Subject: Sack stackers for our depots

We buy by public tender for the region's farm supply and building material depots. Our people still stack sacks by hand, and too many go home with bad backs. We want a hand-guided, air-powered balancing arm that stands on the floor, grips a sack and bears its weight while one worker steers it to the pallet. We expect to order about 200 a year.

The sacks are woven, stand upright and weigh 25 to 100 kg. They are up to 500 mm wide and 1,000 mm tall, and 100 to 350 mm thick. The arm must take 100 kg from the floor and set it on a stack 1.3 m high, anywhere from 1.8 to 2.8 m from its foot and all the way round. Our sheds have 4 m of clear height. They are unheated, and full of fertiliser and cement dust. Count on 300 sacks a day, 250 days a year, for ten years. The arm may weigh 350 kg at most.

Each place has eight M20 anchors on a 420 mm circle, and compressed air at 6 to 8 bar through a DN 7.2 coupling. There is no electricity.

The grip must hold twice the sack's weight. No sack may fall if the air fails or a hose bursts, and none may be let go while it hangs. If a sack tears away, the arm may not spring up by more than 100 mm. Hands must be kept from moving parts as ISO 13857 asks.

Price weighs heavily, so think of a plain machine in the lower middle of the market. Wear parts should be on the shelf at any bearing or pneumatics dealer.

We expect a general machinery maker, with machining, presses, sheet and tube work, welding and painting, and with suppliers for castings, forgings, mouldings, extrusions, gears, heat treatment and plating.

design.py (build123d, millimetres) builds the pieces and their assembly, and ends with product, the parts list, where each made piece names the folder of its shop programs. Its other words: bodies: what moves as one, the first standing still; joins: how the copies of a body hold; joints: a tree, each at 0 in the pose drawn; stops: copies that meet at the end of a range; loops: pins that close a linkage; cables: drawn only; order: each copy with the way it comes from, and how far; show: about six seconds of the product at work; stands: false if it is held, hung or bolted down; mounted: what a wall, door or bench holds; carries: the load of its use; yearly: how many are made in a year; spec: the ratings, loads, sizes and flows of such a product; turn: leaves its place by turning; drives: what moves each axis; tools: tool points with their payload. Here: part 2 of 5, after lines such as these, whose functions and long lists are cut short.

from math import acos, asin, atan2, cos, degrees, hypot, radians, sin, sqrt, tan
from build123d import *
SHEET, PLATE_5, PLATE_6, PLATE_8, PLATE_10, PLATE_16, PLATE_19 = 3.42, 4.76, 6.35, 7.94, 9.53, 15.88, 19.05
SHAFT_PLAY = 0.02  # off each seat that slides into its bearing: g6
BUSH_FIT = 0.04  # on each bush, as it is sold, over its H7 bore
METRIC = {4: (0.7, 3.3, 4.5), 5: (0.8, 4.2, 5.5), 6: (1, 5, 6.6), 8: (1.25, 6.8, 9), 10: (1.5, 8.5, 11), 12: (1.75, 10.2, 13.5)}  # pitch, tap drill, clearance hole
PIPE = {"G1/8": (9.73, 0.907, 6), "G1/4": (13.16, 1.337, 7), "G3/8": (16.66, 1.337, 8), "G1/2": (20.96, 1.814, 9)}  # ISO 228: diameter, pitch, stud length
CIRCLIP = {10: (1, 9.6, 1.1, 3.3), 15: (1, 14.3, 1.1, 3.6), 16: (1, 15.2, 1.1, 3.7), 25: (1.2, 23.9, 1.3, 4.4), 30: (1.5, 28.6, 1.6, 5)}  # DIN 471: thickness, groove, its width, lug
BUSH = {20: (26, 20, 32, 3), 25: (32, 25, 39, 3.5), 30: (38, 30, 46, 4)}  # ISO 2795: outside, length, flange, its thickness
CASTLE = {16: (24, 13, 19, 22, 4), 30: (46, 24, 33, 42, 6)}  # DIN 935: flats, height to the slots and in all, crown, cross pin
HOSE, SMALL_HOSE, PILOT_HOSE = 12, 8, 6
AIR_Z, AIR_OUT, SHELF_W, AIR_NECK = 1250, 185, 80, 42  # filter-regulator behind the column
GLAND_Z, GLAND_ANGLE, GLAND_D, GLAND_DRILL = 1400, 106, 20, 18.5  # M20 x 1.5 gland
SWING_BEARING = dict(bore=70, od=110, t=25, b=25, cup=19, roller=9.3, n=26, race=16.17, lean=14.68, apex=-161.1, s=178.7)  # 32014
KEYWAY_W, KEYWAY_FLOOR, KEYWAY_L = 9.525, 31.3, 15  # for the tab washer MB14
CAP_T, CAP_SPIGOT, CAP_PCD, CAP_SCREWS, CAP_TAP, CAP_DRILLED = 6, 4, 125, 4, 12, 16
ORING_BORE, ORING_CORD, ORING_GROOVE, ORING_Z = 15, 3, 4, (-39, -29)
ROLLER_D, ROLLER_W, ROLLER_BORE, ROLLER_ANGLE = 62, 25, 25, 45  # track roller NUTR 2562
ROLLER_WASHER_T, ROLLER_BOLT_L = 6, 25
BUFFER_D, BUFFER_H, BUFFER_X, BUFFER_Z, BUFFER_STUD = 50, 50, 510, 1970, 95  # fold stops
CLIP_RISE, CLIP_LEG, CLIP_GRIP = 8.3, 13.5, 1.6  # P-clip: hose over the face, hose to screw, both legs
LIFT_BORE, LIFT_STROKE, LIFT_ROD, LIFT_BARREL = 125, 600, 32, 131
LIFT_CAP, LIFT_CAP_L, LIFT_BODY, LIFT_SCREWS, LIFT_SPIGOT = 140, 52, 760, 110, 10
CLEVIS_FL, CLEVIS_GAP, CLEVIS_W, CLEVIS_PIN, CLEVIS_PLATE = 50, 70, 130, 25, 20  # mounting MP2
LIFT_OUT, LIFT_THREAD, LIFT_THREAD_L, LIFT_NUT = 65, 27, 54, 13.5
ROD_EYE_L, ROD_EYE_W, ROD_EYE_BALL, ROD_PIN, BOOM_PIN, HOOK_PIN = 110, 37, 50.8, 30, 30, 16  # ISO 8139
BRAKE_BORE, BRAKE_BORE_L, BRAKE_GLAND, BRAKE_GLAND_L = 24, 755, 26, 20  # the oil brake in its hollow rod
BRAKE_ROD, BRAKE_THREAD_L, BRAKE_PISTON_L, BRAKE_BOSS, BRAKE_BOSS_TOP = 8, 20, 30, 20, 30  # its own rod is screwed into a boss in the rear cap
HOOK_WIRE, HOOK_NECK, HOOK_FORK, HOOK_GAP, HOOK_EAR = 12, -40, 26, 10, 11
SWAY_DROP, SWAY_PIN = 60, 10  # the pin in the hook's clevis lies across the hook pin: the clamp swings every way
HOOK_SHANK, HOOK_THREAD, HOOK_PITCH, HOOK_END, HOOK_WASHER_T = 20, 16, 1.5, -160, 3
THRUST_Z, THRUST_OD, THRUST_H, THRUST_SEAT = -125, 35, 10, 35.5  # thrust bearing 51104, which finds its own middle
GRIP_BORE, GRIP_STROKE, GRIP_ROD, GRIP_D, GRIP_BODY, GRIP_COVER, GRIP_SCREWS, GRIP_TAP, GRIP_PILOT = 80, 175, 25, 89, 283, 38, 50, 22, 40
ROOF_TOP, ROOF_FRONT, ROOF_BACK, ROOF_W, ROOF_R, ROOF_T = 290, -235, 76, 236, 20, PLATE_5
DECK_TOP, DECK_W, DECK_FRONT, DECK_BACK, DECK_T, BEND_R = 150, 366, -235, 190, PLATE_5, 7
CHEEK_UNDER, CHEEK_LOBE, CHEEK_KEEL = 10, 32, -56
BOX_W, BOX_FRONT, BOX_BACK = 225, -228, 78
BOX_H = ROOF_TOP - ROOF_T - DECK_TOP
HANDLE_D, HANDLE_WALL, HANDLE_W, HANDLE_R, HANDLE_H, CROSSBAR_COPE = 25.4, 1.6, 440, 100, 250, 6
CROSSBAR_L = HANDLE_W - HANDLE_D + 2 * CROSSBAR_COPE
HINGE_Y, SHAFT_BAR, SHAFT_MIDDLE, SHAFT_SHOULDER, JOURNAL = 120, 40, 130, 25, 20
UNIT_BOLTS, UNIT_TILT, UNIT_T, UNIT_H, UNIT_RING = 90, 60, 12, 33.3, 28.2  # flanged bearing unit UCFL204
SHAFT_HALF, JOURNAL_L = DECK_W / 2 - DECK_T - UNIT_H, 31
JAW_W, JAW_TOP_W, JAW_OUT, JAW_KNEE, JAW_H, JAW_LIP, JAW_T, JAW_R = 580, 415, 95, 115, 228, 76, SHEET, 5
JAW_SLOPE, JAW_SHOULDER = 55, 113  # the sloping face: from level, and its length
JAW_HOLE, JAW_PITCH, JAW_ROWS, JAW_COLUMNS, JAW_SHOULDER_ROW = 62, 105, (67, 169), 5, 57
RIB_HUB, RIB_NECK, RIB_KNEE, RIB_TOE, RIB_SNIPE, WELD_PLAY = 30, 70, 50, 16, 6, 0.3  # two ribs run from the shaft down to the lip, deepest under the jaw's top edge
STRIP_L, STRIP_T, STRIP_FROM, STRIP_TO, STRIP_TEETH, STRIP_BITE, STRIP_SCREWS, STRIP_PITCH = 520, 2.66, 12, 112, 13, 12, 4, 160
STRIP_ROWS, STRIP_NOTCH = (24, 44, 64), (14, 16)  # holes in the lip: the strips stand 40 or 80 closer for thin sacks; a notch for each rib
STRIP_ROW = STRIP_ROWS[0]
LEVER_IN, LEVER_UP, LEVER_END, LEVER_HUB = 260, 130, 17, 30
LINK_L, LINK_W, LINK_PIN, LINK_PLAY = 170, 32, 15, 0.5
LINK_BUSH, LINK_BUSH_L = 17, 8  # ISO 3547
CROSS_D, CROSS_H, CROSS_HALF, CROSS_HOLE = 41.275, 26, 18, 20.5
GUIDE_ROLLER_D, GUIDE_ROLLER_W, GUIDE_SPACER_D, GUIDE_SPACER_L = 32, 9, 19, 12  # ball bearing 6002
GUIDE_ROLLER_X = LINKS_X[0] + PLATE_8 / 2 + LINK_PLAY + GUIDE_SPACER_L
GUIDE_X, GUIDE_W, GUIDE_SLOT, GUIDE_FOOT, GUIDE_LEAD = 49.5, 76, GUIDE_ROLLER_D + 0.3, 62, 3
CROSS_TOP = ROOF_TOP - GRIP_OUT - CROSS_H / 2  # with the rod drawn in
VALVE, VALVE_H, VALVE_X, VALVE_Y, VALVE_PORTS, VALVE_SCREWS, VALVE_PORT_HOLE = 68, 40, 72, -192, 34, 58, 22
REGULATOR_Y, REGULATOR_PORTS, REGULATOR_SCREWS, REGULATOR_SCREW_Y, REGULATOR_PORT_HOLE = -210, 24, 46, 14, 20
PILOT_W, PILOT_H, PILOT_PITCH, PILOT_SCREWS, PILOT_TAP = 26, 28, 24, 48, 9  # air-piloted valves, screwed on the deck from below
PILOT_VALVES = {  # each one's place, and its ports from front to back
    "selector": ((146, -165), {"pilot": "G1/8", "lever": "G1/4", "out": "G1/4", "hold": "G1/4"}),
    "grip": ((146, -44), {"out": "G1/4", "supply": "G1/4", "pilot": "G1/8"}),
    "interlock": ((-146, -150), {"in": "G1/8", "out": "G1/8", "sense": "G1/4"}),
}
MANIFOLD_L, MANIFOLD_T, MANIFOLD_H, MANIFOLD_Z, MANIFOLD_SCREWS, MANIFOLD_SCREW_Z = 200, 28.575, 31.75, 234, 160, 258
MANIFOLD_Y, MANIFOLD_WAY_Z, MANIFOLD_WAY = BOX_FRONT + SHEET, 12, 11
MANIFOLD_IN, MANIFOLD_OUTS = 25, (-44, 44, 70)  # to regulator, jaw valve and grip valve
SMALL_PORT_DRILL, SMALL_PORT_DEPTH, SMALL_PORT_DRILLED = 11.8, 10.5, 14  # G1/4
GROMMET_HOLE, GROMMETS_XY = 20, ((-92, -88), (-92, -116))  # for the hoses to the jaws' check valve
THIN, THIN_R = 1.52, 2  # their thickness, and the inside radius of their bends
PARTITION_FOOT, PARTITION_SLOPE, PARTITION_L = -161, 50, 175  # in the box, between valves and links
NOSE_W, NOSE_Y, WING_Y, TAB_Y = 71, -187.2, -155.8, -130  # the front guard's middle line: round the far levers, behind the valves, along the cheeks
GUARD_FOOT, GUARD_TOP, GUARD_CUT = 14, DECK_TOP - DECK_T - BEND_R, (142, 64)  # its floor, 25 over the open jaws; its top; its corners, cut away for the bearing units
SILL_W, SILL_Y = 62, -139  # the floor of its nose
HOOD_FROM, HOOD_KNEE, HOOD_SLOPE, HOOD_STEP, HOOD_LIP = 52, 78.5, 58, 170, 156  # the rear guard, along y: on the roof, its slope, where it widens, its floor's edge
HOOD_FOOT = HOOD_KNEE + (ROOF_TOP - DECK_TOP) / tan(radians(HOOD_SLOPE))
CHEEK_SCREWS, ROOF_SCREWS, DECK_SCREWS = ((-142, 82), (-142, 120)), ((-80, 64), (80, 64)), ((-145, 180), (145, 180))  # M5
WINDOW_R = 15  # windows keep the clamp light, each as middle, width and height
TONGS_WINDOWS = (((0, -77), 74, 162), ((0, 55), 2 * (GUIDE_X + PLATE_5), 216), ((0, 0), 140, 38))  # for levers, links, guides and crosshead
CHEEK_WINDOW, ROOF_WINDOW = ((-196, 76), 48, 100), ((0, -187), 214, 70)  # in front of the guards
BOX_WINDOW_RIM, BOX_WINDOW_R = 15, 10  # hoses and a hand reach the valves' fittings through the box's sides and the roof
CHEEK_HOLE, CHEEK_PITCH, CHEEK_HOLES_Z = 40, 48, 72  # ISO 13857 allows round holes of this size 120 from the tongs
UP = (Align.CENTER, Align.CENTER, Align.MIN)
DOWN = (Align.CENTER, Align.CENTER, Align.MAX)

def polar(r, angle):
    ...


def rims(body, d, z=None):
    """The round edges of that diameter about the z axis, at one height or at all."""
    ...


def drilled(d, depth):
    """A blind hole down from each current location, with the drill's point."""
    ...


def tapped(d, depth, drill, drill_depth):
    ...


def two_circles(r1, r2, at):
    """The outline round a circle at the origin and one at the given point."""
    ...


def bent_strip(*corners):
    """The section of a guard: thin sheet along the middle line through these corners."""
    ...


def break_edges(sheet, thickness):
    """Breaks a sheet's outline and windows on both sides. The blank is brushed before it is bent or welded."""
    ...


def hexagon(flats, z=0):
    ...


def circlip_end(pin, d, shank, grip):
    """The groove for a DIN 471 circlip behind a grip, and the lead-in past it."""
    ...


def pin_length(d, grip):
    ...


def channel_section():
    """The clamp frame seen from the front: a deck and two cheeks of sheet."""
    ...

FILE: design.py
UNIT_HOLES = [(s * (HINGE_Y + k * polar(UNIT_BOLTS / 2, UNIT_TILT)[0]), k * polar(UNIT_BOLTS / 2, UNIT_TILT)[1]) for s in (-1, 1) for k in (1, -1)]
VALVE_SCREWS_AT = [(s * VALVE_X + k * VALVE_SCREWS / 2, VALVE_Y) for s in (-1, 1) for k in (-1, 1)] + [(k * REGULATOR_SCREWS / 2, REGULATOR_Y + REGULATOR_SCREW_Y) for k in (-1, 1)]
PILOT_SCREWS_AT = [(x, y + k * PILOT_SCREWS / 2) for (x, y), _ in PILOT_VALVES.values() for k in (-1, 1)]


def windows(*sizes):
    with BuildSketch() as openings:
        for middle, width, height in sizes:
            with Locations(middle):
                RectangleRounded(width, height, WINDOW_R)
    return openings.sketch


def cheek_outline():
    """A cheek of the clamp frame, y across and z up; its lobes leave the jaws room to swing."""
    lobe = polar(CHEEK_LOBE, UNIT_TILT - 100)
    neck = sqrt(CHEEK_LOBE**2 - CHEEK_UNDER**2)
    keel = HINGE_Y + lobe[0] + (CHEEK_KEEL - lobe[1]) * tan(radians(100 - UNIT_TILT))
    with BuildSketch() as cheek:
        with BuildLine():
            Polyline((-HINGE_Y - neck, CHEEK_UNDER), (DECK_FRONT, CHEEK_UNDER), (DECK_FRONT, DECK_TOP), (DECK_BACK, DECK_TOP), (DECK_BACK, CHEEK_UNDER), (HINGE_Y + neck, CHEEK_UNDER))
            for s in (-1, 1):
                ThreePointArc((s * (HINGE_Y + neck), CHEEK_UNDER), (s * (HINGE_Y + CHEEK_LOBE), 0), (s * (HINGE_Y + lobe[0]), lobe[1]))
            Polyline((-HINGE_Y - lobe[0], lobe[1]), (-keel, CHEEK_KEEL), (keel, CHEEK_KEEL), (HINGE_Y + lobe[0], lobe[1]))
        make_face()
        fillet(cheek.vertices().filter_by(lambda v: abs(v.Y - CHEEK_UNDER) < 0.01), 8)
        with Locations(*UNIT_HOLES):
            Circle(METRIC[10][2] / 2, mode=Mode.SUBTRACT)
        with Locations(*CHEEK_SCREWS):
            Circle(METRIC[5][2] / 2, mode=Mode.SUBTRACT)
        with Locations((0, CHEEK_HOLES_Z)), GridLocations(CHEEK_PITCH, CHEEK_PITCH, 4, 2):
            Circle(CHEEK_HOLE / 2, mode=Mode.SUBTRACT)
        add(windows(CHEEK_WINDOW), mode=Mode.SUBTRACT)
    return cheek.sketch


def deck_openings():
    with BuildSketch() as openings:
        add(windows(*TONGS_WINDOWS))
        with Locations((-VALVE_X, VALVE_Y), (VALVE_X, VALVE_Y)), GridLocations(VALVE_PORTS, VALVE_PORTS, 2, 2):
            Circle(VALVE_PORT_HOLE / 2)
        with Locations((0, REGULATOR_Y)), GridLocations(REGULATOR_PORTS, 0, 2, 1):
            Circle(REGULATOR_PORT_HOLE / 2)
        with Locations(*VALVE_SCREWS_AT, *PILOT_SCREWS_AT):
            Circle(METRIC[5][2] / 2)
        with Locations(*DECK_SCREWS):
            Circle(5 / 2)  # M5
    return openings.sketch


def make_clamp_frame():
    with BuildPart() as frame:
        extrude(channel_section(), DECK_W, both=True)
        extrude(Plane.YZ * cheek_outline(), DECK_W, both=True, mode=Mode.INTERSECT)
        extrude(Pos(0, 0, DECK_TOP) * deck_openings(), -DECK_T, mode=Mode.SUBTRACT)
        break_edges(frame, DECK_T)
    return frame.part


def make_box_front():
    """With its two sides it carries the clamp's frame from the roof."""
    with BuildPart() as front:
        with BuildSketch():
            Rectangle(BOX_W, BOX_H, align=(Align.CENTER, Align.MIN))
            with Locations((0, MANIFOLD_SCREW_Z - DECK_TOP)), GridLocations(MANIFOLD_SCREWS, 0, 2, 1):
                Circle(METRIC[6][2] / 2, mode=Mode.SUBTRACT)
        extrude(amount=SHEET)
    return front.part


def make_box_side():
    """Its window lies in front of the partition, and its tail slopes down under the rear guard."""
    top, rim, run = BOX_BACK - MANIFOLD_Y, BOX_WINDOW_RIM, 1 / tan(radians(PARTITION_SLOPE))
    foot = PARTITION_FOOT - MANIFOLD_Y - rim
    with BuildSketch() as window:
        Polygon((rim, rim), (foot + rim * run, rim), (foot + (BOX_H - rim) * run, BOX_H - rim), (rim, BOX_H - rim), align=None)
        fillet(window.vertices(), BOX_WINDOW_R)
    with BuildPart() as side:
        with BuildSketch():
            Polygon((0, 0), (top + BOX_H / tan(radians(HOOD_SLOPE)), 0), (top, BOX_H), (0, BOX_H), align=None)
            add(window.sketch, mode=Mode.SUBTRACT)
        extrude(amount=SHEET)
        break_edges(side, SHEET)
    return side.part


def make_box_partition():
    """Stitch-welded aslant between the box's sides: the valves and their hoses lie in front of it, the links behind."""
    with BuildPart() as partition:
        with BuildSketch():
            Rectangle(BOX_W - 2 * SHEET, PARTITION_L, align=(Align.CENTER, Align.MIN))
        extrude(amount=THIN)
    return partition.part


GUARD_EDGE = GUARD_FOOT + THIN / 2 + THIN_R  # the front guard's lower edge, where its sill's bend begins
GUARD_HALF = [(NOSE_W / 2, NOSE_Y), (NOSE_W / 2, WING_Y), (DECK_W / 2 - DECK_T - THIN / 2, WING_Y), (DECK_W / 2 - DECK_T - THIN / 2, TAB_Y)]
SILL_LINE = [(NOSE_Y, GUARD_TOP), (NOSE_Y, GUARD_FOOT), (SILL_Y, GUARD_FOOT)]
HOOD_BACK = DECK_BACK + THIN_R + THIN / 2
HOOD_LINE = [(HOOD_FROM, ROOF_TOP + THIN / 2), (HOOD_KNEE, ROOF_TOP + THIN / 2), (HOOD_FOOT, DECK_TOP + THIN / 2), (HOOD_BACK, DECK_TOP + THIN / 2), (HOOD_BACK, GUARD_FOOT), (HOOD_LIP, GUARD_FOOT)]


def make_front_guard():
    """Stands from cheek to cheek between the hand levers and the tongs."""
    with BuildPart() as guard:
        with BuildSketch(Plane.XY.offset(GUARD_EDGE)):
            add(bent_strip(*[(-x, y) for x, y in GUARD_HALF[::-1]], *GUARD_HALF))
        extrude(amount=GUARD_TOP - GUARD_EDGE)
        with Locations((0, WING_Y, GUARD_CUT[1])), GridLocations(2 * GUARD_CUT[0] + DECK_W, 0, 2, 1):
            Box(DECK_W, DECK_W, GUARD_TOP, align=DOWN, mode=Mode.SUBTRACT)
        extrude(Plane.YZ * bent_strip(*SILL_LINE), SILL_W / 2, both=True)
        with BuildSketch(Plane.YZ), Locations(*CHEEK_SCREWS):
            Circle(METRIC[5][2] / 2)
        extrude(amount=DECK_W, both=True, mode=Mode.SUBTRACT)
    return guard.part


def make_rear_guard():
    """Shuts the back of the box and of the frame's channel."""
    with BuildPart() as guard:
        extrude(Plane.YZ * bent_strip(*HOOD_LINE), DECK_W / 2, both=True)
        with Locations((0, HOOD_STEP, DECK_TOP)), GridLocations(BOX_W + DECK_W, 0, 2, 1):
            Box(DECK_W, DECK_W, ROOF_TOP, align=(Align.CENTER, Align.MAX, Align.MIN), mode=Mode.SUBTRACT)
        with Locations((0, DECK_BACK, GUARD_EDGE + THIN)), GridLocations(2 * GUARD_CUT[0] + DECK_W, 0, 2, 1):
            Box(DECK_W, DECK_W, GUARD_TOP, align=DOWN, mode=Mode.SUBTRACT)
        with Locations(*[(x, y, ROOF_TOP + THIN) for x, y in ROOF_SCREWS], *[(x, y, DECK_TOP + THIN) for x, y in DECK_SCREWS]):
            Hole(METRIC[6][2] / 2, THIN)
        break_edges(guard, THIN)
    return guard.part


def make_roof():
    with BuildPart() as roof:
        with BuildSketch() as flat:
            with Locations((0, ROOF_FRONT)):
                Rectangle(ROOF_W, ROOF_BACK - ROOF_FRONT, align=(Align.CENTER, Align.MIN))
            fillet(flat.vertices(), ROOF_R / 2)
            Circle((GRIP_PILOT + 0.4) / 2, mode=Mode.SUBTRACT)
            with GridLocations(GRIP_SCREWS, GRIP_SCREWS, 2, 2):
                Circle(METRIC[10][2] / 2, mode=Mode.SUBTRACT)
            with Locations(*GROMMETS_XY):
                Circle(GROMMET_HOLE / 2, mode=Mode.SUBTRACT)
            with Locations(*ROOF_SCREWS):
                Circle(5 / 2, mode=Mode.SUBTRACT)  # M5
            add(windows(ROOF_WINDOW), mode=Mode.SUBTRACT)
        extrude(amount=ROOF_T)
        break_edges(roof, ROOF_T)
    return roof.part


def make_crosshead_guide():
    """Welded between roof and deck. A roller of the crosshead runs in its slot, and keeps side forces off the piston rod."""
    with BuildPart() as guide:
        with BuildSketch() as flat:
            with Locations((0, GUIDE_FOOT)):
                Rectangle(GUIDE_W, ROOF_TOP - ROOF_T - GUIDE_FOOT, align=(Align.CENTER, Align.MIN))
            with Locations((0, GUIDE_FOOT)):
                SlotCenterToCenter(2 * (CROSS_TOP + 1 - GUIDE_FOOT), GUIDE_SLOT, 90, mode=Mode.SUBTRACT)
            chamfer(flat.vertices().group_by(Axis.Y)[0], GUIDE_LEAD)
        extrude(amount=PLATE_5)
    return guide.part


def make_handle():
    with BuildPart() as handle:
        with BuildLine(Plane.XZ) as path:
            FilletPolyline((-HANDLE_W / 2, -HANDLE_H), (-HANDLE_W / 2, 0), (HANDLE_W / 2, 0), (HANDLE_W / 2, -HANDLE_H), radius=HANDLE_R)
        with BuildSketch(Plane.XY.shift_origin((-HANDLE_W / 2, 0, 0)).offset(-HANDLE_H)):
            Circle(HANDLE_D / 2)
            Circle(HANDLE_D / 2 - HANDLE_WALL, mode=Mode.SUBTRACT)
        sweep(path=path.line)
    return handle.part


def make_crossbar():
    with BuildPart() as bar:
        with BuildSketch(Plane.YZ):
            Circle(HANDLE_D / 2)
            Circle(HANDLE_D / 2 - HANDLE_WALL, mode=Mode.SUBTRACT)
        extrude(amount=CROSSBAR_L / 2, both=True)
        with GridLocations(HANDLE_W, 0, 2, 1):
            Hole(HANDLE_D / 2)
    return bar.part


# A jaw lies about its shaft: x along the shaft, y outward, z up.
KNEE = Vector(JAW_OUT, -JAW_KNEE)
UP_SLOPE = Vector(polar(1, 180 - JAW_SLOPE))
INTO_SLOPE = Vector(polar(1, 270 - JAW_SLOPE))
JAW_FOOT = -JAW_KNEE - JAW_H
INNER_KNEE, INNER_FOOT = KNEE - Vector(JAW_T, JAW_T * tan(radians(90 - JAW_SLOPE) / 2)), Vector(JAW_OUT - JAW_T, JAW_FOOT + JAW_T)
KNEE_SETBACK = (JAW_R + JAW_T) * tan(radians(90 - JAW_SLOPE) / 2)


def make_jaw():
    top = KNEE + UP_SLOPE * JAW_SHOULDER
    shoulder = Plane((0, KNEE.X, KNEE.Y), x_dir=(-1, 0, 0), z_dir=(0, -INTO_SLOPE.X, -INTO_SLOPE.Y))
    with BuildPart() as jaw:
        with BuildSketch(Plane.YZ) as section:
            Polygon(top, top + INTO_SLOPE * JAW_T, INNER_KNEE, INNER_FOOT, (JAW_OUT - JAW_LIP, INNER_FOOT.Y), (JAW_OUT - JAW_LIP, JAW_FOOT), (JAW_OUT, JAW_FOOT), KNEE, align=None)
            for corner, radius in ((INNER_KNEE, JAW_R), (INNER_FOOT, JAW_R), (KNEE, JAW_R + JAW_T), ((JAW_OUT, JAW_FOOT), JAW_R + JAW_T)):
                fillet(section.vertices().sort_by_distance(corner)[0], radius)
        extrude(amount=JAW_W / 2, both=True)
        with BuildSketch(shoulder):
            for s in (-1, 1):
                Polygon(*[(s * JAW_W / 2, KNEE_SETBACK), (s * JAW_W / 2, JAW_SHOULDER), (s * JAW_TOP_W / 2, JAW_SHOULDER)][::s], align=None)
            with Locations((0, JAW_SHOULDER_ROW)), GridLocations(JAW_PITCH, 0, JAW_COLUMNS - 1, 1):
                Circle(JAW_HOLE / 2)
        extrude(amount=-JAW_T, mode=Mode.SUBTRACT)
        with BuildSketch(Plane.XZ.offset(-JAW_OUT)):
            with Locations(*[(0, JAW_FOOT + row) for row in JAW_ROWS]), GridLocations(JAW_PITCH, 0, JAW_COLUMNS, 1):
                Circle(JAW_HOLE / 2)
        extrude(amount=JAW_T, mode=Mode.SUBTRACT)
        with Locations(*[(0, JAW_OUT - row, INNER_FOOT.Y) for row in STRIP_ROWS]), GridLocations(STRIP_PITCH, 0, STRIP_SCREWS, 1):
            Hole(METRIC[8][2] / 2, JAW_T)
    return jaw.part


def make_jaw_rib():
    top, up, inward = KNEE + UP_SLOPE * JAW_SHOULDER + INTO_SLOPE * JAW_T, Vector(0, 1), Vector(-1, 0)
    belly, elbow = top + INTO_SLOPE * RIB_NECK, INNER_KNEE + inward * RIB_KNEE - up * RIB_TOE
    touch = [polar(RIB_HUB, degrees(atan2(p.Y, p.X) + s * acos(RIB_HUB / p.length))) for p, s in ((top, 1), (belly, -1))]
    with BuildPart() as rib:
        with BuildSketch() as flat:
            with BuildLine():
                Polyline(touch[0], top, INNER_KNEE + UP_SLOPE * RIB_SNIPE, INNER_KNEE - up * RIB_SNIPE, INNER_FOOT + up * RIB_SNIPE,
                         INNER_FOOT + inward * RIB_SNIPE, INNER_FOOT + inward * (RIB_SNIPE + RIB_TOE), elbow, belly, touch[1])
                ThreePointArc(touch[1], polar(RIB_HUB, 180 - JAW_SLOPE), touch[0])
            make_face()
            fillet(flat.vertices().sort_by_distance(belly)[0], RIB_HUB)
            fillet(flat.vertices().sort_by_distance(elbow)[0], 2 * RIB_KNEE)
            Circle((SHAFT_BAR + WELD_PLAY) / 2, mode=Mode.SUBTRACT)
        extrude(amount=PLATE_8)
        break_edges(rib, PLATE_8)
    return rib.part


def make_jaw_lever():
    with BuildPart() as lever:
        with BuildSketch():
            add(two_circles(LEVER_HUB, LEVER_END, (-LEVER_IN, LEVER_UP)))
            Circle((SHAFT_BAR + WELD_PLAY) / 2, mode=Mode.SUBTRACT)
            with Locations((-LEVER_IN, LEVER_UP)):
                Circle(LINK_PIN / 2, mode=Mode.SUBTRACT)
        extrude(amount=PLATE_8)
    return lever.part


def make_jaw_shaft():
    """The thickest sacks at 8 bar bend it with 90 MPa at its welds, where fatigue class 80 bears 111 for 750,000 grips."""
    journal, end = (JOURNAL - SHAFT_PLAY) / 2, SHAFT_HALF + JOURNAL_L
    half = [(0, end), (journal, end), (journal, SHAFT_HALF), (SHAFT_SHOULDER / 2, SHAFT_HALF), (SHAFT_BAR / 2, SHAFT_MIDDLE / 2)]
    with BuildPart() as shaft:
        with BuildSketch(Plane.XZ):
            Polygon(*[(r, -z) for r, z in half], *half[::-1], align=None)
        revolve(axis=Axis.Z)
        chamfer(rims(shaft, 2 * journal, end) + rims(shaft, 2 * journal, -end), 1)
    return shaft.part


def make_grip_strip():
    """Its scalloped edge bites into the sack; y runs inward from the jaw's face."""
    pitch = STRIP_L / STRIP_TEETH
    radius = (0.4 * pitch) ** 2 / (2 * STRIP_BITE) + STRIP_BITE / 2
    with BuildPart() as strip:
        with BuildSketch():
            with Locations((0, STRIP_FROM)):
                Rectangle(STRIP_L, STRIP_TO - STRIP_FROM, align=(Align.CENTER, Align.MIN))
            with Locations((0, STRIP_TO - STRIP_BITE + radius)), GridLocations(pitch, 0, STRIP_TEETH, 1):
                Circle(radius, mode=Mode.SUBTRACT)
            with Locations((0, STRIP_FROM)), GridLocations(JAW_PITCH, 0, 2, 1):
                Rectangle(*STRIP_NOTCH, align=(Align.CENTER, Align.MIN), mode=Mode.SUBTRACT)
            with Locations((0, STRIP_ROW)), GridLocations(STRIP_PITCH, 0, STRIP_SCREWS, 1):
                Circle(METRIC[8][2] / 2, mode=Mode.SUBTRACT)
        extrude(amount=STRIP_T)
        break_edges(strip, STRIP_T)
    return strip.part


def make_link():
    with BuildPart() as link:
        with BuildSketch():
            SlotCenterToCenter(LINK_L, LINK_W)
            with GridLocations(LINK_L, 0, 2, 1):
                Circle(LINK_BUSH / 2, mode=Mode.SUBTRACT)
        extrude(amount=PLATE_8)
    return link.part


def make_crosshead():
    """The piston rod passes through it along y; each journal takes two links and a guide roller."""
    journal, grip = LINK_PIN - SHAFT_PLAY, GUIDE_ROLLER_X + GUIDE_ROLLER_W
    with BuildPart() as crosshead:
        Cylinder(CROSS_D / 2, CROSS_HALF, align=UP)
        Cylinder(journal / 2, pin_length(LINK_PIN, grip), align=UP)
        circlip_end(crosshead, LINK_PIN, journal, grip)
        mirror(about=Plane.XY)
        Box(CROSS_D, CROSS_H, 4 * grip, mode=Mode.INTERSECT)
        with Locations(Rot(90, 0, 0)):
            Hole(CROSS_HOLE / 2)
    return crosshead.part


MANIFOLD_ENDS = [Plane((s * MANIFOLD_L / 2, MANIFOLD_T / 2, MANIFOLD_WAY_Z), z_dir=(s, 0, 0)).location for s in (-1, 1)]
MANIFOLD_INLET = Pos(MANIFOLD_IN, MANIFOLD_T / 2, MANIFOLD_H)
MANIFOLD_OUTLETS = [Plane((x, MANIFOLD_T, MANIFOLD_WAY_Z), x_dir=(0, 0, -1), z_dir=(0, 1, 0)).location for x in MANIFOLD_OUTS]
MANIFOLD_FIXINGS = [Pos(s * MANIFOLD_SCREWS / 2, 0, MANIFOLD_SCREW_Z - MANIFOLD_Z) * Rot(90, 0, 0) for s in (-1, 1)]


def make_manifold():
    """Shares the air between the lift and the jaws. Its front face lies on y = 0, its underside on z = 0."""
    with BuildPart() as manifold:
        Box(MANIFOLD_L, MANIFOLD_T, MANIFOLD_H, align=(Align.CENTER, Align.MIN, Align.MIN))
        with Locations(MANIFOLD_ENDS[0]):
            Hole(MANIFOLD_WAY / 2)
        with Locations(MANIFOLD_INLET):
            drilled(MANIFOLD_WAY, MANIFOLD_H - MANIFOLD_WAY_Z)
        with Locations(*MANIFOLD_ENDS, MANIFOLD_INLET, *MANIFOLD_OUTLETS):
            tapped(PIPE["G1/4"][0], SMALL_PORT_DEPTH, SMALL_PORT_DRILL, SMALL_PORT_DRILLED)
        with Locations(*MANIFOLD_FIXINGS):
            tapped(6, CAP_TAP, METRIC[6][1], CAP_DRILLED)
    return manifold.part


# ================================================================ bought: fasteners
HEADS = {5: (8.5, 4, 8), 6: (10, 5, 10), 8: (13, 6, 13), 10: (16, 8, 16), 12: (18, 10, 18)}  # cap head, its key, hexagon


def shank(d, length):
    with BuildPart(mode=Mode.PRIVATE) as bar:
        Cylinder(d / 2, length, align=DOWN)
        chamfer(rims(bar, d, -length), 0.6)
    return bar.part


def make_cap_screw(d, length):
    with BuildPart() as screw:
        add(shank(d, length))
        Cylinder(HEADS[d][0] / 2, d, align=UP)
        chamfer(rims(screw, HEADS[d][0], d), d / 11)
        extrude(hexagon(HEADS[d][1], d), -0.55 * d, mode=Mode.SUBTRACT)
    return screw.part


def make_button_screw(d, length):
    with BuildPart() as screw:
        add(shank(d, length))
        Cone(0.95 * d, 0.5 * d, 0.55 * d, align=UP)
        extrude(hexagon(0.6 * d, 0.55 * d), -0.35 * d, mode=Mode.SUBTRACT)
    return screw.part


def make_hex_bolt(d, length):
    with BuildPart() as bolt:
        add(shank(d, length))
        extrude(hexagon(HEADS[d][2]), 0.63 * d)
    return bolt.part


def make_flange_bolt():
    """DIN 6921 M12."""
    with BuildPart() as bolt:
        add(shank(12, ROLLER_BOLT_L))
        extrude(hexagon(16), 11.5)
        Cylinder(26.6 / 2, 1.8, align=UP)
        with Locations((0, 0, 1.8)):
            Cone(26.6 / 2, 16 / 2, 2.3, align=UP)
    return bolt.part


def make_set_screw(d, length):
    with BuildPart() as screw:
        add(shank(d, length))
        extrude(hexagon(d / 2), -2, mode=Mode.SUBTRACT)
    return screw.part


def make_nut(d, flats, height, insert=0):
    with BuildPart() as nut:
        extrude(hexagon(flats), height)
        if insert:
            Cylinder(0.47 * flats, height + insert, align=UP)
        Hole(d / 2)
    return nut.part


def make_castle_nut(d):
    flats, body, height, crown, pin = CASTLE[d]
    with BuildPart() as nut:
        extrude(hexagon(flats), body)
        Cylinder(crown / 2, height, align=UP)
        Hole(d / 2)
        with Locations((0, 0, body)), PolarLocations(0, 3, 0, 180):
            Box(flats, pin + 0.5, height, align=UP, mode=Mode.SUBTRACT)
    return nut.part


def make_spring_pin(d, length, taper):
    """ISO 8752, from z = 0 down."""
    wall = 0.2 * d
    with BuildPart() as pin:
        Cylinder(d / 2, length, align=DOWN)
        chamfer(pin.edges().filter_by(GeomType.CIRCLE), taper, wall / 2)
        Hole(d / 2 - wall)
        Box(0.12 * d, d, length, align=(Align.CENTER, Align.MAX, Align.MAX), mode=Mode.SUBTRACT)
    return pin.part


def make_dowel(d, length):
    with BuildPart() as pin:
        Cylinder(d / 2, length, align=UP)
        chamfer(rims(pin, d), 0.1 * d)
    return pin.part


def make_ring(bore, outside, height):
    with BuildPart() as ring:
        Cylinder(outside / 2, height, align=UP)
        Hole(bore / 2)
    return ring.part


def make_circlip(d):
    thick, floor, _, lug = CIRCLIP[d]
    with BuildPart() as clip:
        with BuildSketch():
            with Locations((0, 0.14 * lug)):
                Circle(floor / 2 + 0.55 * lug)
            with Locations((0, -floor / 2 - lug / 3)):
                RectangleRounded(2.6 * lug, 1.2 * lug, 1)
            Circle(floor / 2, mode=Mode.SUBTRACT)
            Rectangle(0.85 * lug, d, align=(Align.CENTER, Align.MAX), mode=Mode.SUBTRACT)
            with Locations((0, -floor / 2 - lug / 2.4)), GridLocations(1.75 * lug, 0, 2, 1):
                Circle(0.2 * lug, mode=Mode.SUBTRACT)
        extrude(amount=thick)
    return clip.part


TAB_WASHER_T, LOCKNUT_D, LOCKNUT_H = 1.5, 92, 12  # MB14 and KM14


def make_tab_washer():
    with BuildPart() as washer:
        with BuildSketch():
            Circle(42.5)
            with PolarLocations(44, 17):
                Rectangle(10, 8)
            Circle(SWING_BEARING["bore"] / 2 + 0.1, mode=Mode.SUBTRACT)
            with Locations((KEYWAY_FLOOR + 0.2, 0)):
                Rectangle(5, KEYWAY_W - 0.4, align=(Align.MIN, Align.CENTER))
        extrude(amount=TAB_WASHER_T)
        with Locations((LOCKNUT_D / 2 - 3.3, 0, 0)):  # the tab that is bent into a slot of the nut
            Box(TAB_WASHER_T, 7.6, 6, align=(Align.MIN, Align.CENTER, Align.MIN))
    return washer.part

def make_locknut():
    with BuildPart() as nut:
        add(make_ring(SWING_BEARING["bore"], LOCKNUT_D, LOCKNUT_H))
        with PolarLocations(LOCKNUT_D / 2, 4):
            Box(7, 8, LOCKNUT_H, align=UP, mode=Mode.SUBTRACT)
    return nut.part


def make_grease_nipple():
    with BuildPart() as nipple:
        add(shank(8, 5.5))
        extrude(hexagon(9), 3)
        with BuildSketch(Plane.XZ):
            Polygon((0, 3), (3, 3), (2.45, 4.4), (2.45, 5.8), (3.25, 6.8), (3.25, 7.9), (1.6, 10.5), (0, 10.5), align=None)
        revolve(axis=Axis.Z)
    return nipple.part


BUFFER_PLATE, BUFFER_NUT, BUFFER_TAP = 2.5, 16, 10


def make_buffer_plate():
    with BuildPart() as plate:
        Cylinder(BUFFER_D / 2, BUFFER_PLATE, align=UP)
        Cylinder(BUFFER_NUT / 2, BUFFER_TAP, align=UP)
        Hole(10 / 2)
    return plate.part


def make_buffer():
    with BuildPart() as buffer:
        with Locations((0, 0, BUFFER_PLATE)):
            Cylinder(BUFFER_D / 2, BUFFER_H - BUFFER_PLATE, align=UP)
        Cylinder(BUFFER_NUT / 2, BUFFER_TAP, align=UP, mode=Mode.SUBTRACT)
    return buffer.part


def make_p_clip():
    """The hose runs along y; the screw is at +x."""
    with BuildPart() as clip:
        with BuildSketch(Plane.XZ):
            with Locations((0, CLIP_RISE)):
                Circle(CLIP_RISE)
            Rectangle(CLIP_LEG + 6, CLIP_GRIP, align=Align.MIN)
            with Locations((0, CLIP_RISE)):
                Circle(HOSE / 2 + 0.05, mode=Mode.SUBTRACT)
        extrude(amount=6, both=True)
        with Locations((CLIP_LEG, 0)):
            Hole(4.3 / 2)
    return clip.part


def make_tube_plug():
    with BuildPart() as plug:
        Cylinder(HANDLE_D / 2, 4, align=DOWN)
        fillet(rims(plug, HANDLE_D, -4), 2)
        Cylinder(HANDLE_D / 2 - HANDLE_WALL + 0.15, 14, align=UP)  # over its ribs
        Cylinder(HANDLE_D / 2 - 2 * HANDLE_WALL, 14, align=UP, mode=Mode.SUBTRACT)
    return plug.part


# ================================================================ bought: bearings and seals
def make_cup(od, cup, race, apex, **_):
    """A taper roller bearing's outer ring, its back on z = 0."""
    slope = tan(radians(race))
    with BuildPart() as ring:
        Cylinder(od / 2, cup, align=UP)
        chamfer(rims(ring, od, 0), 1.2)
        Cone(0.04 - apex * slope, 0.04 + (cup - apex) * slope, cup, align=UP, mode=Mode.SUBTRACT)
    return ring.part


def make_cone(bore, t, b, roller, n, race, lean, apex, s, **_):
    """Its inner ring with the rollers, the back at z = t."""
    half, long, low, high = radians(race - lean), 0.68 * b, t - 0.87 * b, t - 0.19 * b
    r_low, r_high = ((z - apex) * tan(radians(lean) - half) + 0.3 for z in (low, high))
    with BuildPart() as ring:
        with BuildSketch(Plane.XZ):
            Polygon((bore / 2, t - b), (r_low + 0.12 * roller, t - b), (r_low + 0.12 * roller, low), (r_low, low), (r_high, high), (r_high + 0.35 * roller, high), (r_high + 0.35 * roller, t), (bore / 2 + 1.2, t), (bore / 2, t - 1.2), align=None)
        revolve(axis=Axis.Z)
        with Locations(*[Rot(0, 0, 360 * k / n) * Pos(0, 0, apex) * Rot(0, lean, 0) * Pos(0, 0, s) for k in range(n)]):
            Cone((s - long / 2) * tan(half), (s + long / 2) * tan(half), long)
    return ring.part


def make_shaft_seal(d, od, w):
    """DIN 3760 A, the air side on z = 0."""
    r, h = d / 2, (od - d) / 2
    case = [(0.93, 0), (1, 0.1), (1, 0.9), (0.93, 1), (0.76, 1), (0.72, 0.28)]
    lip = [(0.3, 0.28), (0.36, 0.88), (0.23, 0.95), (0, 0.72), (0.2, 0.28), (0.22, 0)]
    with BuildPart() as seal:
        with BuildSketch(Plane.XZ):
            Polygon(*[(r + a * h, b * w) for a, b in case], *[(r + a * w, b * w) for a, b in lip], align=None)
        revolve(axis=Axis.Z)
    return seal.part


def make_o_ring():
    with BuildPart() as ring:
        Torus((ORING_BORE + ORING_CORD) / 2, ORING_CORD / 2)
    return ring.part


def make_bush(d):
    """The flange's underside on z = 0, the body below."""
    outside, length, flange, thick = BUSH[d]
    with BuildPart() as bush:
        Cylinder((outside + BUSH_FIT) / 2, length - thick, align=DOWN)
        Cylinder(flange / 2, thick, align=UP)
        Hole(d / 2)
        chamfer(rims(bush, d) + rims(bush, outside + BUSH_FIT, thick - length), 0.6)
    return bush.part


def make_roller_ring():
    with BuildPart() as ring:
        with Locations((0, 0, 0.5)):
            add(make_ring(38.1, ROLLER_D, ROLLER_W - 1))
        chamfer(rims(ring, ROLLER_D), 1)
    return ring.part


def make_roller_core():
    with BuildPart() as core:
        add(make_ring(ROLLER_BORE, 38, ROLLER_W))
        chamfer(rims(core, ROLLER_BORE), 0.6)
    return core.part


def make_guide_roller():
    with BuildPart() as ring:
        add(make_ring(21, GUIDE_ROLLER_D, GUIDE_ROLLER_W))
        chamfer(rims(ring, GUIDE_ROLLER_D), 0.3)
    return ring.part


def thrust_washer(bore, z, balls):
    with BuildPart() as washer:
        with Locations((0, 0, z)):
            add(make_ring(bore, THRUST_OD, 2.5))
        if balls:
            with Locations((0, 0, THRUST_H / 2 - 0.1)), PolarLocations((HOOK_SHANK + THRUST_OD) / 4, 13):
                Sphere(2.58)
    return washer.part


def make_thrust_housing_washer():
    return thrust_washer(HOOK_SHANK + 1, THRUST_H - 2.5, False)


def make_thrust_shaft_washer():
    return thrust_washer(HOOK_SHANK, 0, True)


UNIT_SET_SCREW = UNIT_H - 4.8


def make_unit_housing():
    """UCFL204 with its outer ring: the back on z = 0, the bolts on x."""
    with BuildPart() as housing:
        with BuildSketch():
            add(two_circles(30, 11.5, (UNIT_BOLTS / 2, 0)))
            mirror(about=Plane.YZ)
            with GridLocations(UNIT_BOLTS, 0, 2, 1):
                Circle(6, mode=Mode.SUBTRACT)
        extrude(amount=UNIT_T)
        with Locations((0, 0, UNIT_T)):
            Cone(28, 27, 12.5, align=UP)
        Hole(UNIT_RING / 2 + 0.05)
        Cylinder(24, 6, align=UP, mode=Mode.SUBTRACT)
    return housing.part


def make_unit_ring():
    with BuildPart() as ring:
        with Locations((0, 0, UNIT_H - JOURNAL_L)):
            add(make_ring(JOURNAL, UNIT_RING, JOURNAL_L))
        chamfer(rims(ring, JOURNAL), 0.6)
        with Locations(Plane((0, 0, UNIT_SET_SCREW), z_dir=(1, 0, 0))):
            Cylinder(6 / 2, UNIT_RING, align=UP, mode=Mode.SUBTRACT)
    return ring.part


def make_hook():
    """Forged, with a latch and a clevis; it hangs on a pin along y through the origin."""
    bowl = (HOOK_PIN + 0.1 + HOOK_WIRE) / 2
    start, tip = -degrees(asin(bowl / -HOOK_NECK)), 205
    with BuildPart() as hook:
        with BuildLine(Plane.XZ) as path:
            Line((0, HOOK_NECK), polar(bowl, start))
            CenterArc((0, 0), bowl, start, tip - start)
        with BuildSketch(Plane((0, 0, HOOK_NECK), z_dir=(polar(bowl, start)[0], 0, polar(bowl, start)[1] - HOOK_NECK))):
            Circle(HOOK_WIRE / 2)
        sweep(path=path.line)
        with BuildSketch(Plane.YZ.shift_origin((0, 0, -SWAY_DROP))) as clevis:
            Circle(HOOK_EAR)
            Rectangle(2 * HOOK_EAR, SWAY_DROP + HOOK_NECK + 4, align=(Align.CENTER, Align.MIN))
            fillet(clevis.vertices().group_by(Axis.Y)[-1], 4)
            Circle(SWAY_PIN / 2, mode=Mode.SUBTRACT)
        extrude(amount=HOOK_FORK / 2, both=True)
        with Locations((0, 0, -SWAY_DROP)):
            Box(HOOK_GAP, 3 * HOOK_EAR, 2 * (HOOK_EAR + 2), mode=Mode.SUBTRACT)
        with BuildSketch(Plane.XZ):
            Polygon((-13.5, -4), (-7, HOOK_NECK), (-5, HOOK_NECK), (-11.5, -4), align=None)
        extrude(amount=3, both=True)
    return hook.part


# ================================================================ bought: cylinders, along z
def cap_block():
    with BuildSketch() as section:
        RectangleRounded(LIFT_CAP, LIFT_CAP, 14)
    return section.sketch


def lift_cap(rear):
    """The outer face on z = 0, the barrel's groove at the top, the port toward +y."""
    with BuildPart() as cap:
        extrude(cap_block(), LIFT_CAP_L)
        with Locations((0, 0, LIFT_CAP_L - LIFT_SPIGOT)):
            add(make_ring(LIFT_BORE, LIFT_BARREL, LIFT_SPIGOT), mode=Mode.SUBTRACT)
        with Locations((0, 0, 10)):
            Cylinder(22, LIFT_CAP_L, align=UP, mode=Mode.SUBTRACT)  # cushion chamber
        with Locations(Plane((0, LIFT_CAP / 2, LIFT_CAP_L / 2 - 2), z_dir=(0, 1, 0))):
            Cylinder(PIPE["G1/2"][0] / 2, 14, align=DOWN, mode=Mode.SUBTRACT)
            Cylinder(6, LIFT_CAP / 2, align=DOWN, mode=Mode.SUBTRACT)
        with Locations(Plane((32, LIFT_CAP / 2, LIFT_CAP_L / 2 - 2), z_dir=(0, 1, 0))):
            add(make_ring(8, 11, 3).moved(Pos(0, 0, -3)), mode=Mode.SUBTRACT)  # cushion screw
        with GridLocations(LIFT_SCREWS, LIFT_SCREWS, 2, 2):
            Cylinder(12 / 2, 20, align=UP, mode=Mode.SUBTRACT)
        if rear:
            Cylinder(BRAKE_BOSS / 2, BRAKE_BOSS_TOP, align=UP)
            with Locations((0, 0, BRAKE_BOSS_TOP)):
                Cylinder(BRAKE_ROD / 2, BRAKE_THREAD_L, align=DOWN, mode=Mode.SUBTRACT)
        else:
            with GridLocations(LIFT_SCREWS, LIFT_SCREWS, 2, 2):
                add(make_ring(19, 22, 4), mode=Mode.SUBTRACT)  # the heads of the four sleeve screws,
                add(extrude(hexagon(13), 4, mode=Mode.PRIVATE), mode=Mode.SUBTRACT)  # and their sockets
            Cylinder(30, 40, align=DOWN)
            Hole(19)
    return cap.part


def make_lift_rear_cap():
    return lift_cap(True)


def make_lift_front_cap():
    return lift_cap(False)


def make_lift_barrel():
    return make_ring(LIFT_BORE, LIFT_BARREL, LIFT_BODY - 2 * (LIFT_CAP_L - LIFT_SPIGOT))


def make_lift_clevis():
    with BuildPart() as clevis:
        with Locations((0, 0, CLEVIS_FL - CLEVIS_PLATE)):
            add(extrude(cap_block(), CLEVIS_PLATE, mode=Mode.PRIVATE))
        with BuildSketch(Plane.XZ) as ear:
            Circle(CLEVIS_PIN)
            Rectangle(2 * CLEVIS_PIN, CLEVIS_FL - CLEVIS_PLATE, align=(Align.CENTER, Align.MIN))
            Circle(CLEVIS_PIN / 2, mode=Mode.SUBTRACT)
        extrude(amount=CLEVIS_W / 2, both=True)
        extrude(ear.sketch, CLEVIS_GAP / 2, both=True, mode=Mode.SUBTRACT)
        with Locations(Pos(0, 0, CLEVIS_FL - CLEVIS_PLATE) * Rot(180, 0, 0)), GridLocations(LIFT_SCREWS, LIFT_SCREWS, 2, 2):
            CounterBoreHole(13.5 / 2, 10, CLEVIS_PLATE / 2)
    return clevis.part


LIFT_PISTON_L = LIFT_BODY - 2 * LIFT_CAP_L - LIFT_STROKE - 0.2
GRIP_PISTON_L = GRIP_BODY - 2 * GRIP_COVER - GRIP_STROKE - 0.2
PISTON_RINGS = (0.08, 0.39, 0.7)  # seal, wear band, seal: where each begins, in piston lengths
PISTON_RING_W = 0.22


def make_piston(bore, rod, length):
    with BuildPart() as piston:
        add(make_ring(rod, bore - 0.6, length))
        with Locations(*[(0, 0, f * length) for f in PISTON_RINGS]):
            add(make_ring(bore - 12, bore, PISTON_RING_W * length), mode=Mode.SUBTRACT)
    return piston.part


def make_piston_ring(bore, length, play=0):
    return make_ring(bore - 12, bore - play, PISTON_RING_W * length)


def make_piston_rod(d, length, thread, thread_length, flats):
    with BuildPart() as rod:
        Cylinder(d / 2, length, align=UP)
        with Locations((0, 0, length)), GridLocations(flats + d, 0, 2, 1):
            Box(d, d, 10, align=DOWN, mode=Mode.SUBTRACT)
        with Locations(Pos(0, 0, length) * Rot(180, 0, 0)):
            add(shank(thread, thread_length))
    return rod.part


def make_lift_rod():
    """Its bore is the brake's oil room."""
    with BuildPart() as rod:
        add(make_piston_rod(LIFT_ROD, LIFT_ROD_L, LIFT_THREAD, LIFT_THREAD_L, 27))
        Cylinder(BRAKE_BORE / 2, BRAKE_BORE_L, align=UP, mode=Mode.SUBTRACT)
        Cylinder(BRAKE_GLAND / 2, BRAKE_GLAND_L, align=UP, mode=Mode.SUBTRACT)
    return rod.part


def make_brake_rod():
    """From the boss in the rear cap to its piston, which holds the overspeed valve and a check valve for the way back; it is only ever pulled."""
    length = LIFT_CAP_L + LIFT_STROKE + BRAKE_GLAND_L + 2 - BRAKE_BOSS_TOP
    with BuildPart() as rod:
        add(shank(BRAKE_ROD, BRAKE_THREAD_L))
        Cylinder(BRAKE_ROD / 2, length, align=UP)
        with Locations((0, 0, length)):
            Cylinder((BRAKE_BORE - 0.1) / 2, BRAKE_PISTON_L, align=UP)
    return rod.part


def make_rod_eye():
    """The ball's centre at the origin, its pin along y, the shank below."""
    with BuildPart() as eye:
        Cylinder(35, 25, rotation=(90, 0, 0))
        extrude(hexagon(41, -ROD_EYE_L), 15)
        with Locations((0, 0, -ROD_EYE_L)):
            Cylinder(19, ROD_EYE_L - 48, align=UP)
            Box(34, 25, ROD_EYE_L - 20, align=UP)
            Cylinder(LIFT_THREAD / 2, 51, align=UP, mode=Mode.SUBTRACT)
        Sphere(ROD_EYE_BALL / 2 + 0.05, mode=Mode.SUBTRACT)
    return eye.part


def make_rod_eye_ball():
    with BuildPart() as ball:
        Sphere(ROD_EYE_BALL / 2)
        Box(ROD_EYE_BALL + 1, ROD_EYE_W, ROD_EYE_BALL + 1, mode=Mode.INTERSECT)
        Cylinder(ROD_PIN / 2, ROD_EYE_BALL, rotation=(90, 0, 0), mode=Mode.SUBTRACT)
    return ball.part


GRIP_PORT_R = GRIP_D / 2 - 2
GRIP_PORTS = ((-1, GRIP_COVER / 2), (1, GRIP_BODY - GRIP_COVER / 2))  # front and rear: side (y), height


def make_grip_barrel():
    """The rod's end is on z = 0, as it stands on the roof."""
    with BuildPart() as barrel:
        Cylinder(GRIP_D / 2, GRIP_BODY, align=UP)
        chamfer(rims(barrel, GRIP_D), 0.5)
        Cylinder(GRIP_PILOT / 2, 5, align=DOWN)
        with Locations((0, 0, GRIP_BODY / 2)):
            Cylinder(GRIP_BORE / 2, GRIP_BODY - 2 * GRIP_COVER, mode=Mode.SUBTRACT)
            Cylinder(17, GRIP_BODY - 24, mode=Mode.SUBTRACT)  # cushion chambers
        Cylinder(GRIP_ROD / 2 + 0.05, GRIP_COVER, mode=Mode.SUBTRACT)
        with Locations((0, 0, 0), (0, 0, GRIP_BODY)), GridLocations(GRIP_SCREWS, GRIP_SCREWS, 2, 2):
            Cylinder(10 / 2, 2 * GRIP_TAP, mode=Mode.SUBTRACT)
        with Locations(*[Plane((0, side * GRIP_PORT_R, z), z_dir=(0, side, 0)) for side, z in GRIP_PORTS]):
            Cylinder(12.5, 5, align=UP, mode=Mode.SUBTRACT)
            Cylinder(PIPE["G3/8"][0] / 2, 10, align=DOWN, mode=Mode.SUBTRACT)
            Cylinder(4, GRIP_PORT_R - 14, align=DOWN, mode=Mode.SUBTRACT)
    return barrel.part


# ================================================================ bought: valves and fittings; studs point to -z
FITTING = {HOSE: (20, 26, 30), SMALL_HOSE: (14, 21, 23.5), PILOT_HOSE: (12, 19, 21)}  # body, height of a straight one, reach of an elbow
FLATS = {"G1/8": 13, "G1/4": 16, "G3/8": 20, "G1/2": 24}
ELBOW_RISE, BRANCH_H, ROTARY_D = 18, 44, 10


def stud(thread, flats=None):
    d, _, length = PIPE[thread]
    with BuildPart(mode=Mode.PRIVATE) as foot:
        add(shank(d, length))
        extrude(hexagon(flats or FLATS[thread]), 6)
    return foot.part


def hose_socket(hose, length):
    """A push-in end that runs along z from each current location."""
    with BuildPart(mode=Mode.PRIVATE) as end:
        Cylinder(FITTING[hose][0] / 2, length - 3, align=UP)
        Cylinder(hose / 2 + 2, length, align=UP)
    add(end.part)


def hose_bore(hose, length):
    with BuildPart(mode=Mode.PRIVATE) as bore:
        Cylinder(0.35 * hose, length, align=UP)
        with Locations((0, 0, length)):
            Cylinder(hose / 2 + 0.1, 1.5 * hose + 3, align=DOWN)
    add(bore.part, mode=Mode.SUBTRACT)


def make_fitting(thread, hose):
    body, height, _ = FITTING[hose]
    with BuildPart() as fitting:
        add(stud(thread, max(FLATS[thread], body + 0.2)))
        hose_socket(hose, height)
        hose_bore(hose, height)
        Hole(0.35 * hose)
    return fitting.part


def make_elbow(thread, hose, body=None):
    """The hose leaves toward +x. With a larger body it is the safety valve that shuts when its hose bursts."""
    reach = FITTING[hose][2]
    body = body or FITTING[hose][0] + 1
    outlet = Plane((0, 0, ELBOW_RISE), z_dir=(1, 0, 0))
    with BuildPart() as elbow:
        add(stud(thread))
        with Locations((0, 0, 6)):
            Cylinder(body / 2, ELBOW_RISE - 6 + FITTING[hose][0] / 2 + 1, align=UP)
        with Locations(outlet):
            hose_socket(hose, reach + body / 2 - (FITTING[hose][0] + 1) / 2)
            hose_bore(hose, reach + body / 2 - (FITTING[hose][0] + 1) / 2)
        with Locations((0, 0, ELBOW_RISE + 0.4 * hose)):
            Cylinder(0.33 * hose, 2 * ELBOW_RISE, align=DOWN, mode=Mode.SUBTRACT)
    return elbow.part


def make_tee(thread, hose, branch=PILOT_HOSE):
    """An elbow with a branch on top."""
    with BuildPart() as tee:
        add(make_elbow(thread, hose))
        with Locations((0, 0, ELBOW_RISE + hose / 2)):
            hose_socket(branch, BRANCH_H - ELBOW_RISE - hose / 2)
        hose_bore(branch, BRANCH_H)
    return tee.part


def make_flow_control(thread, hose):
    """An elbow with a needle screw and its lock nut on top."""
    top = ELBOW_RISE + FITTING[hose][0] / 2 + 1
    with BuildPart() as valve:
        add(make_elbow(thread, hose))
        extrude(hexagon(9, top), 3)
        with Locations((0, 0, top)):
            Cylinder(3, 9, align=UP)
    return valve.part


def make_rotary_stud():
    with BuildPart() as spigot:
        add(stud("G3/8"))
        Cylinder(ROTARY_D / 2, ELBOW_RISE - HOSE / 3, align=UP)
        Hole(0.33 * HOSE)
    return spigot.part


def make_rotary_elbow():
    """It turns on its stud on a ball bearing."""
    with BuildPart() as elbow:
        add(make_elbow("G3/8", HOSE))
        split(bisect_by=Plane.XY.offset(6.2))
        Cylinder(ROTARY_D / 2 + 0.05, ELBOW_RISE, align=UP, mode=Mode.SUBTRACT)
    return elbow.part


def make_silencer(thread):
    with BuildPart() as silencer:
        add(stud(thread))
        with Locations((0, 0, 6)):
            Cone(0.45 * FLATS[thread], 0.3 * FLATS[thread], 12, align=UP)
        Cylinder(0.3 * PIPE[thread][0], 2 * 10, mode=Mode.SUBTRACT)
    return silencer.part


UNION_BACK, UNION_OUT = 24, 26


def make_bulkhead_union():
    with BuildPart() as union:
        extrude(hexagon(24), -6)
        hose_socket(HOSE, UNION_OUT)  # M20 x 1 outside
        with Locations(Rot(180, 0, 0)):
            hose_socket(HOSE, UNION_BACK)
            hose_bore(HOSE, UNION_BACK)
        hose_bore(HOSE, UNION_OUT)
    return union.part


SHEATH_D, SHEATH_L = 18, 56  # of rubber: one keeps the supply hose from chafing on the swivel head, one the jaws' hose from kinking at its valve


def make_gland():
    with BuildPart() as gland:
        add(shank(GLAND_D, 9))
        extrude(hexagon(24), 18)
        with Locations((0, 0, 18)):
            Cone(11.5, 8.5, 8, align=UP)
        Hole(HOSE / 2 + 0.1)
    return gland.part


def make_grommet():
    with BuildPart() as grommet:
        Cylinder(GROMMET_HOLE / 2, ROOF_T, align=UP)
        Cone(GROMMET_HOLE / 2 - 0.5, GROMMET_HOLE / 2 + 0.7, 2.5, align=DOWN)
        with Locations((0, 0, ROOF_T)):
            Cylinder(12.5, 2, align=UP)
        Hole(7.5)
    return grommet.part


TIE_HOSE, CABLE_TIE_Z = polar((GRIP_D + HOSE) / 2 + 0.5, 125), 222


def make_cable_tie():
    with BuildPart() as tie:
        with BuildSketch():
            add(two_circles(GRIP_D / 2 + 1.8, HOSE / 2 + 2, TIE_HOSE))
            with Locations(polar(GRIP_D / 2 + 3, 45)):
                Rectangle(6, 10, 45)
            add(two_circles(GRIP_D / 2, HOSE / 2 + 0.2, TIE_HOSE), mode=Mode.SUBTRACT)
        extrude(amount=7.6)
    return tie.part


AIR_BODY, AIR_BODY_H, BOWL_D, BOWL_THREAD = 70, 60, 56, 10
GAUGE_AT = Plane((0, AIR_BODY / 2, -AIR_BODY_H / 2), z_dir=(0, 1, 0)).location


def make_filter_regulator():
    """The neck's shoulder on z = 0; air comes in at +x and leaves at -x."""
    with BuildPart() as unit:
        Box(AIR_BODY, AIR_BODY, AIR_BODY_H, align=DOWN)
        fillet(unit.edges().filter_by(Axis.Z), 8)
        Cylinder(AIR_NECK / 2, 16, align=UP)  # M42 x 1.5
        Cylinder(18, 62, align=UP)  # the knob
        fillet(rims(unit, 36, 62), 4)
        with Locations((0, 0, -AIR_BODY_H)):
            Cylinder(BOWL_D / 2, BOWL_THREAD, align=UP, mode=Mode.SUBTRACT)
            Cylinder(4, AIR_BODY_H / 2, align=UP, mode=Mode.SUBTRACT)
        with Locations(GAUGE_AT):
            ports(AIR_BODY / 2)
        with Locations((0, 0, -AIR_BODY_H / 2)):
            Cylinder(6, AIR_BODY, rotation=(0, 90, 0), mode=Mode.SUBTRACT)
            with GridLocations(AIR_BODY, 0, 2, 1):
                Cylinder(PIPE["G1/2"][0] / 2, 2 * 12, rotation=(0, 90, 0), mode=Mode.SUBTRACT)
    return unit.part


def make_filter_bowl():
    with BuildPart() as bowl:
        Cylinder(BOWL_D / 2, 110, align=DOWN)
        fillet(rims(bowl, BOWL_D, -110), 18)
        Cylinder(6, 130, align=DOWN)  # the drain
        Cylinder(BOWL_D / 2 - 4, 92, align=DOWN, mode=Mode.SUBTRACT)
    return bowl.part


def make_gauge():
    with BuildPart() as gauge:
        add(stud("G1/4"))
        with Locations((0, 0, 6)):
            add(make_ring(46, 50, 24))
            Cylinder(25, 21, align=UP)
    return gauge.part


BALL_VALVE_L = 37.5


def make_ball_valve():
    with BuildPart() as valve:
        add(stud("G1/2", 25))
        Cylinder(12, BALL_VALVE_L, align=UP)
        extrude(hexagon(25, BALL_VALVE_L), -13)
        with Locations((0, 0, 15)):
            Cylinder(5, 26, rotation=(-90, 0, 0), align=UP)
        with Locations((0, 24, 15)):
            Box(6, 11, 26)  # the handle, open
        with Locations((0, 0, BALL_VALVE_L)):
            CounterBoreHole(5, PIPE["G1/2"][0] / 2, 11)
    return valve.part


def make_inlet_plug():
    with BuildPart() as plug:
        add(stud("G1/2"))
        with BuildSketch(Plane.XZ):
            Polygon((0, 6), (6, 6), (6, 15), (4.5, 16), (4.5, 19), (6, 20), (6, 22), (5, 23), (5, 29), (0, 29), align=None)
        revolve(axis=Axis.Z)
        Hole(3.7)
    return plug.part


def ports(depth, thread="G1/4"):
    """A port down from each current location, with its way on inward."""
    d, _, length = PIPE[thread]
    Cylinder(d / 2, length + 2, align=DOWN, mode=Mode.SUBTRACT)
    Cylinder(0.3 * d, depth, align=DOWN, mode=Mode.SUBTRACT)


VALVE_NECK = VALVE_H + 20


def make_hand_valve(ways, thread):
    """A rotary valve that hangs under the deck, its ports upward; ways: the corners that have one."""
    with BuildPart() as valve:
        Box(VALVE, VALVE, VALVE_H, align=DOWN)
        fillet(valve.edges().filter_by(Axis.Z), 8)
        Cylinder(24, VALVE_NECK, align=DOWN)
        fillet(rims(valve, 48, -VALVE_NECK), 6)
        with Locations(*[(x * VALVE_PORTS / 2, y * VALVE_PORTS / 2) for x, y in ways]):
            ports(22, thread)
        with Locations((0, 0, -VALVE_NECK)):
            Cylinder(6.05, 30, align=UP, mode=Mode.SUBTRACT)
        with GridLocations(VALVE_SCREWS, 0, 2, 1):
            Hole(METRIC[5][2] / 2)
    return valve.part


def make_valve_lever():
    with BuildPart() as lever:
        with Locations((0, 0, -VALVE_NECK - 0.2)):
            Cylinder(6, 30, align=UP)
            Cylinder(15, 16, align=DOWN)
            with Locations((0, 0, -8)):
                Cylinder(5, 80, rotation=(90, 0, 0), align=UP)
                with Locations((0, -85, 0)):
                    Sphere(12)
    return lever.part


def make_balance_regulator():
    with BuildPart() as regulator:
        Box(REGULATOR_SCREWS + 12, 40, VALVE_H, align=DOWN)
        with Locations((0, 0, -VALVE_H)):
            Cone(12, 19.5, 26, align=DOWN)
            Cylinder(11, 42, align=DOWN)  # the knob
        with GridLocations(REGULATOR_PORTS, 0, 2, 1):
            ports(22)
        with Locations((0, 0, -18)):
            Cylinder(3, REGULATOR_PORTS, rotation=(0, 90, 0), mode=Mode.SUBTRACT)
        with Locations((0, REGULATOR_SCREW_Y)), GridLocations(REGULATOR_SCREWS, 0, 2, 1):
            Hole(METRIC[5][2] / 2)
    return regulator.part


def pilot_ports(name):
    ways = PILOT_VALVES[name][1]
    return dict(zip(ways, [place * Pos(0, 0, PILOT_H) for place in GridLocations(0, PILOT_PITCH, 1, len(ways))]))


PILOT_EXHAUST = Plane((PILOT_W / 2, PILOT_PITCH / 2, 10), z_dir=(1, 0, 0)).location
PILOT_FIXINGS = [place * Rot(180, 0, 0) for place in GridLocations(0, PILOT_SCREWS, 1, 2)]


def make_pilot_valve(name):
    ways = PILOT_VALVES[name][1]
    with BuildPart() as valve:
        Box(PILOT_W, len(ways) * PILOT_PITCH, PILOT_H, align=UP)
        chamfer(valve.edges().filter_by(Axis.Y).group_by(Axis.Z)[-1], 2)
        for way, place in pilot_ports(name).items():
            with Locations(place):
                ports(PILOT_H / 2, ways[way])
        if name == "grip":
            with Locations(PILOT_EXHAUST):
                ports(PILOT_W / 2)
        with Locations(*PILOT_FIXINGS):
            Cylinder(5 / 2, PILOT_TAP, align=DOWN, mode=Mode.SUBTRACT)
    return valve.part


LOWER_W, LOWER_H, BUTTON_D, BUTTON_L, BUTTON_TRAVEL = 28, 36, 16, 10, 4
BUTTON_AT = Plane((LOWER_W, 0, LOWER_H / 2 + 3), z_dir=(1, 0, 0)).location


def make_lowering_valve():
    """Screwed into the cylinder's port. Its shrouded button, toward +x, lets the air out through a throttle."""
    with BuildPart() as valve:
        add(stud("G1/2"))
        with Locations((0, 0, 6)):
            Box(LOWER_W, LOWER_W, LOWER_H - 6, align=UP)
        with Locations(BUTTON_AT):
            Cylinder(BUTTON_D / 2 + 3, LOWER_W, align=DOWN)
            Cylinder(BUTTON_D / 2 + 0.05, BUTTON_L + BUTTON_TRAVEL, align=DOWN, mode=Mode.SUBTRACT)
        with Locations((0, 0, LOWER_H)):
            ports(2 * LOWER_H, "G1/2")
    return valve.part


def make_button():
    with BuildPart() as button:
        Cylinder(BUTTON_D / 2, BUTTON_L, align=DOWN)
        fillet(rims(button, BUTTON_D, 0), 1.5)
    return button.part


CHECK_D, CHECK_H, CHECK_REACH, CHECK_AIM = 26, 62, 29, 150  # body, height, to its sockets' mouths, and their way from the clamp's x
CHECK_WAYS = {hose: Plane((0, 0, z), x_dir=(0, 0, -1), z_dir=(1, 0, 0)).location for hose, z in ((SMALL_HOSE, ELBOW_RISE), (PILOT_HOSE, 38))}


def make_jaw_check_valve():
    """Screwed into the grip cylinder's port, it keeps the air in until its pilot, or the sunken button in its top, opens it."""
    with BuildPart() as valve:
        add(stud("G3/8"))
        with Locations((0, 0, 6)):
            Cylinder(CHECK_D / 2, CHECK_H - 6, align=UP)
        chamfer(rims(valve, CHECK_D, CHECK_H), 1)
        for hose, place in CHECK_WAYS.items():
            with Locations(place):
                hose_socket(hose, CHECK_REACH)
                hose_bore(hose, CHECK_REACH)
        with Locations((0, 0, ELBOW_RISE + 0.4 * SMALL_HOSE)):
            Cylinder(0.33 * SMALL_HOSE, 2 * ELBOW_RISE, align=DOWN, mode=Mode.SUBTRACT)
        with Locations((0, 0, CHECK_H)):
            Cylinder(BUTTON_D / 2 + 0.05, BUTTON_L + BUTTON_TRAVEL, align=DOWN, mode=Mode.SUBTRACT)
    return valve.part


STOP_VALVE_H, KNOB_D, KNOB_STEM, KNOB_STEM_L = 66, 18, 10, 10
KNOB_AT = Plane((20, 0, 35), x_dir=(0, 0, 1), z_dir=(1, 0, 0)).location
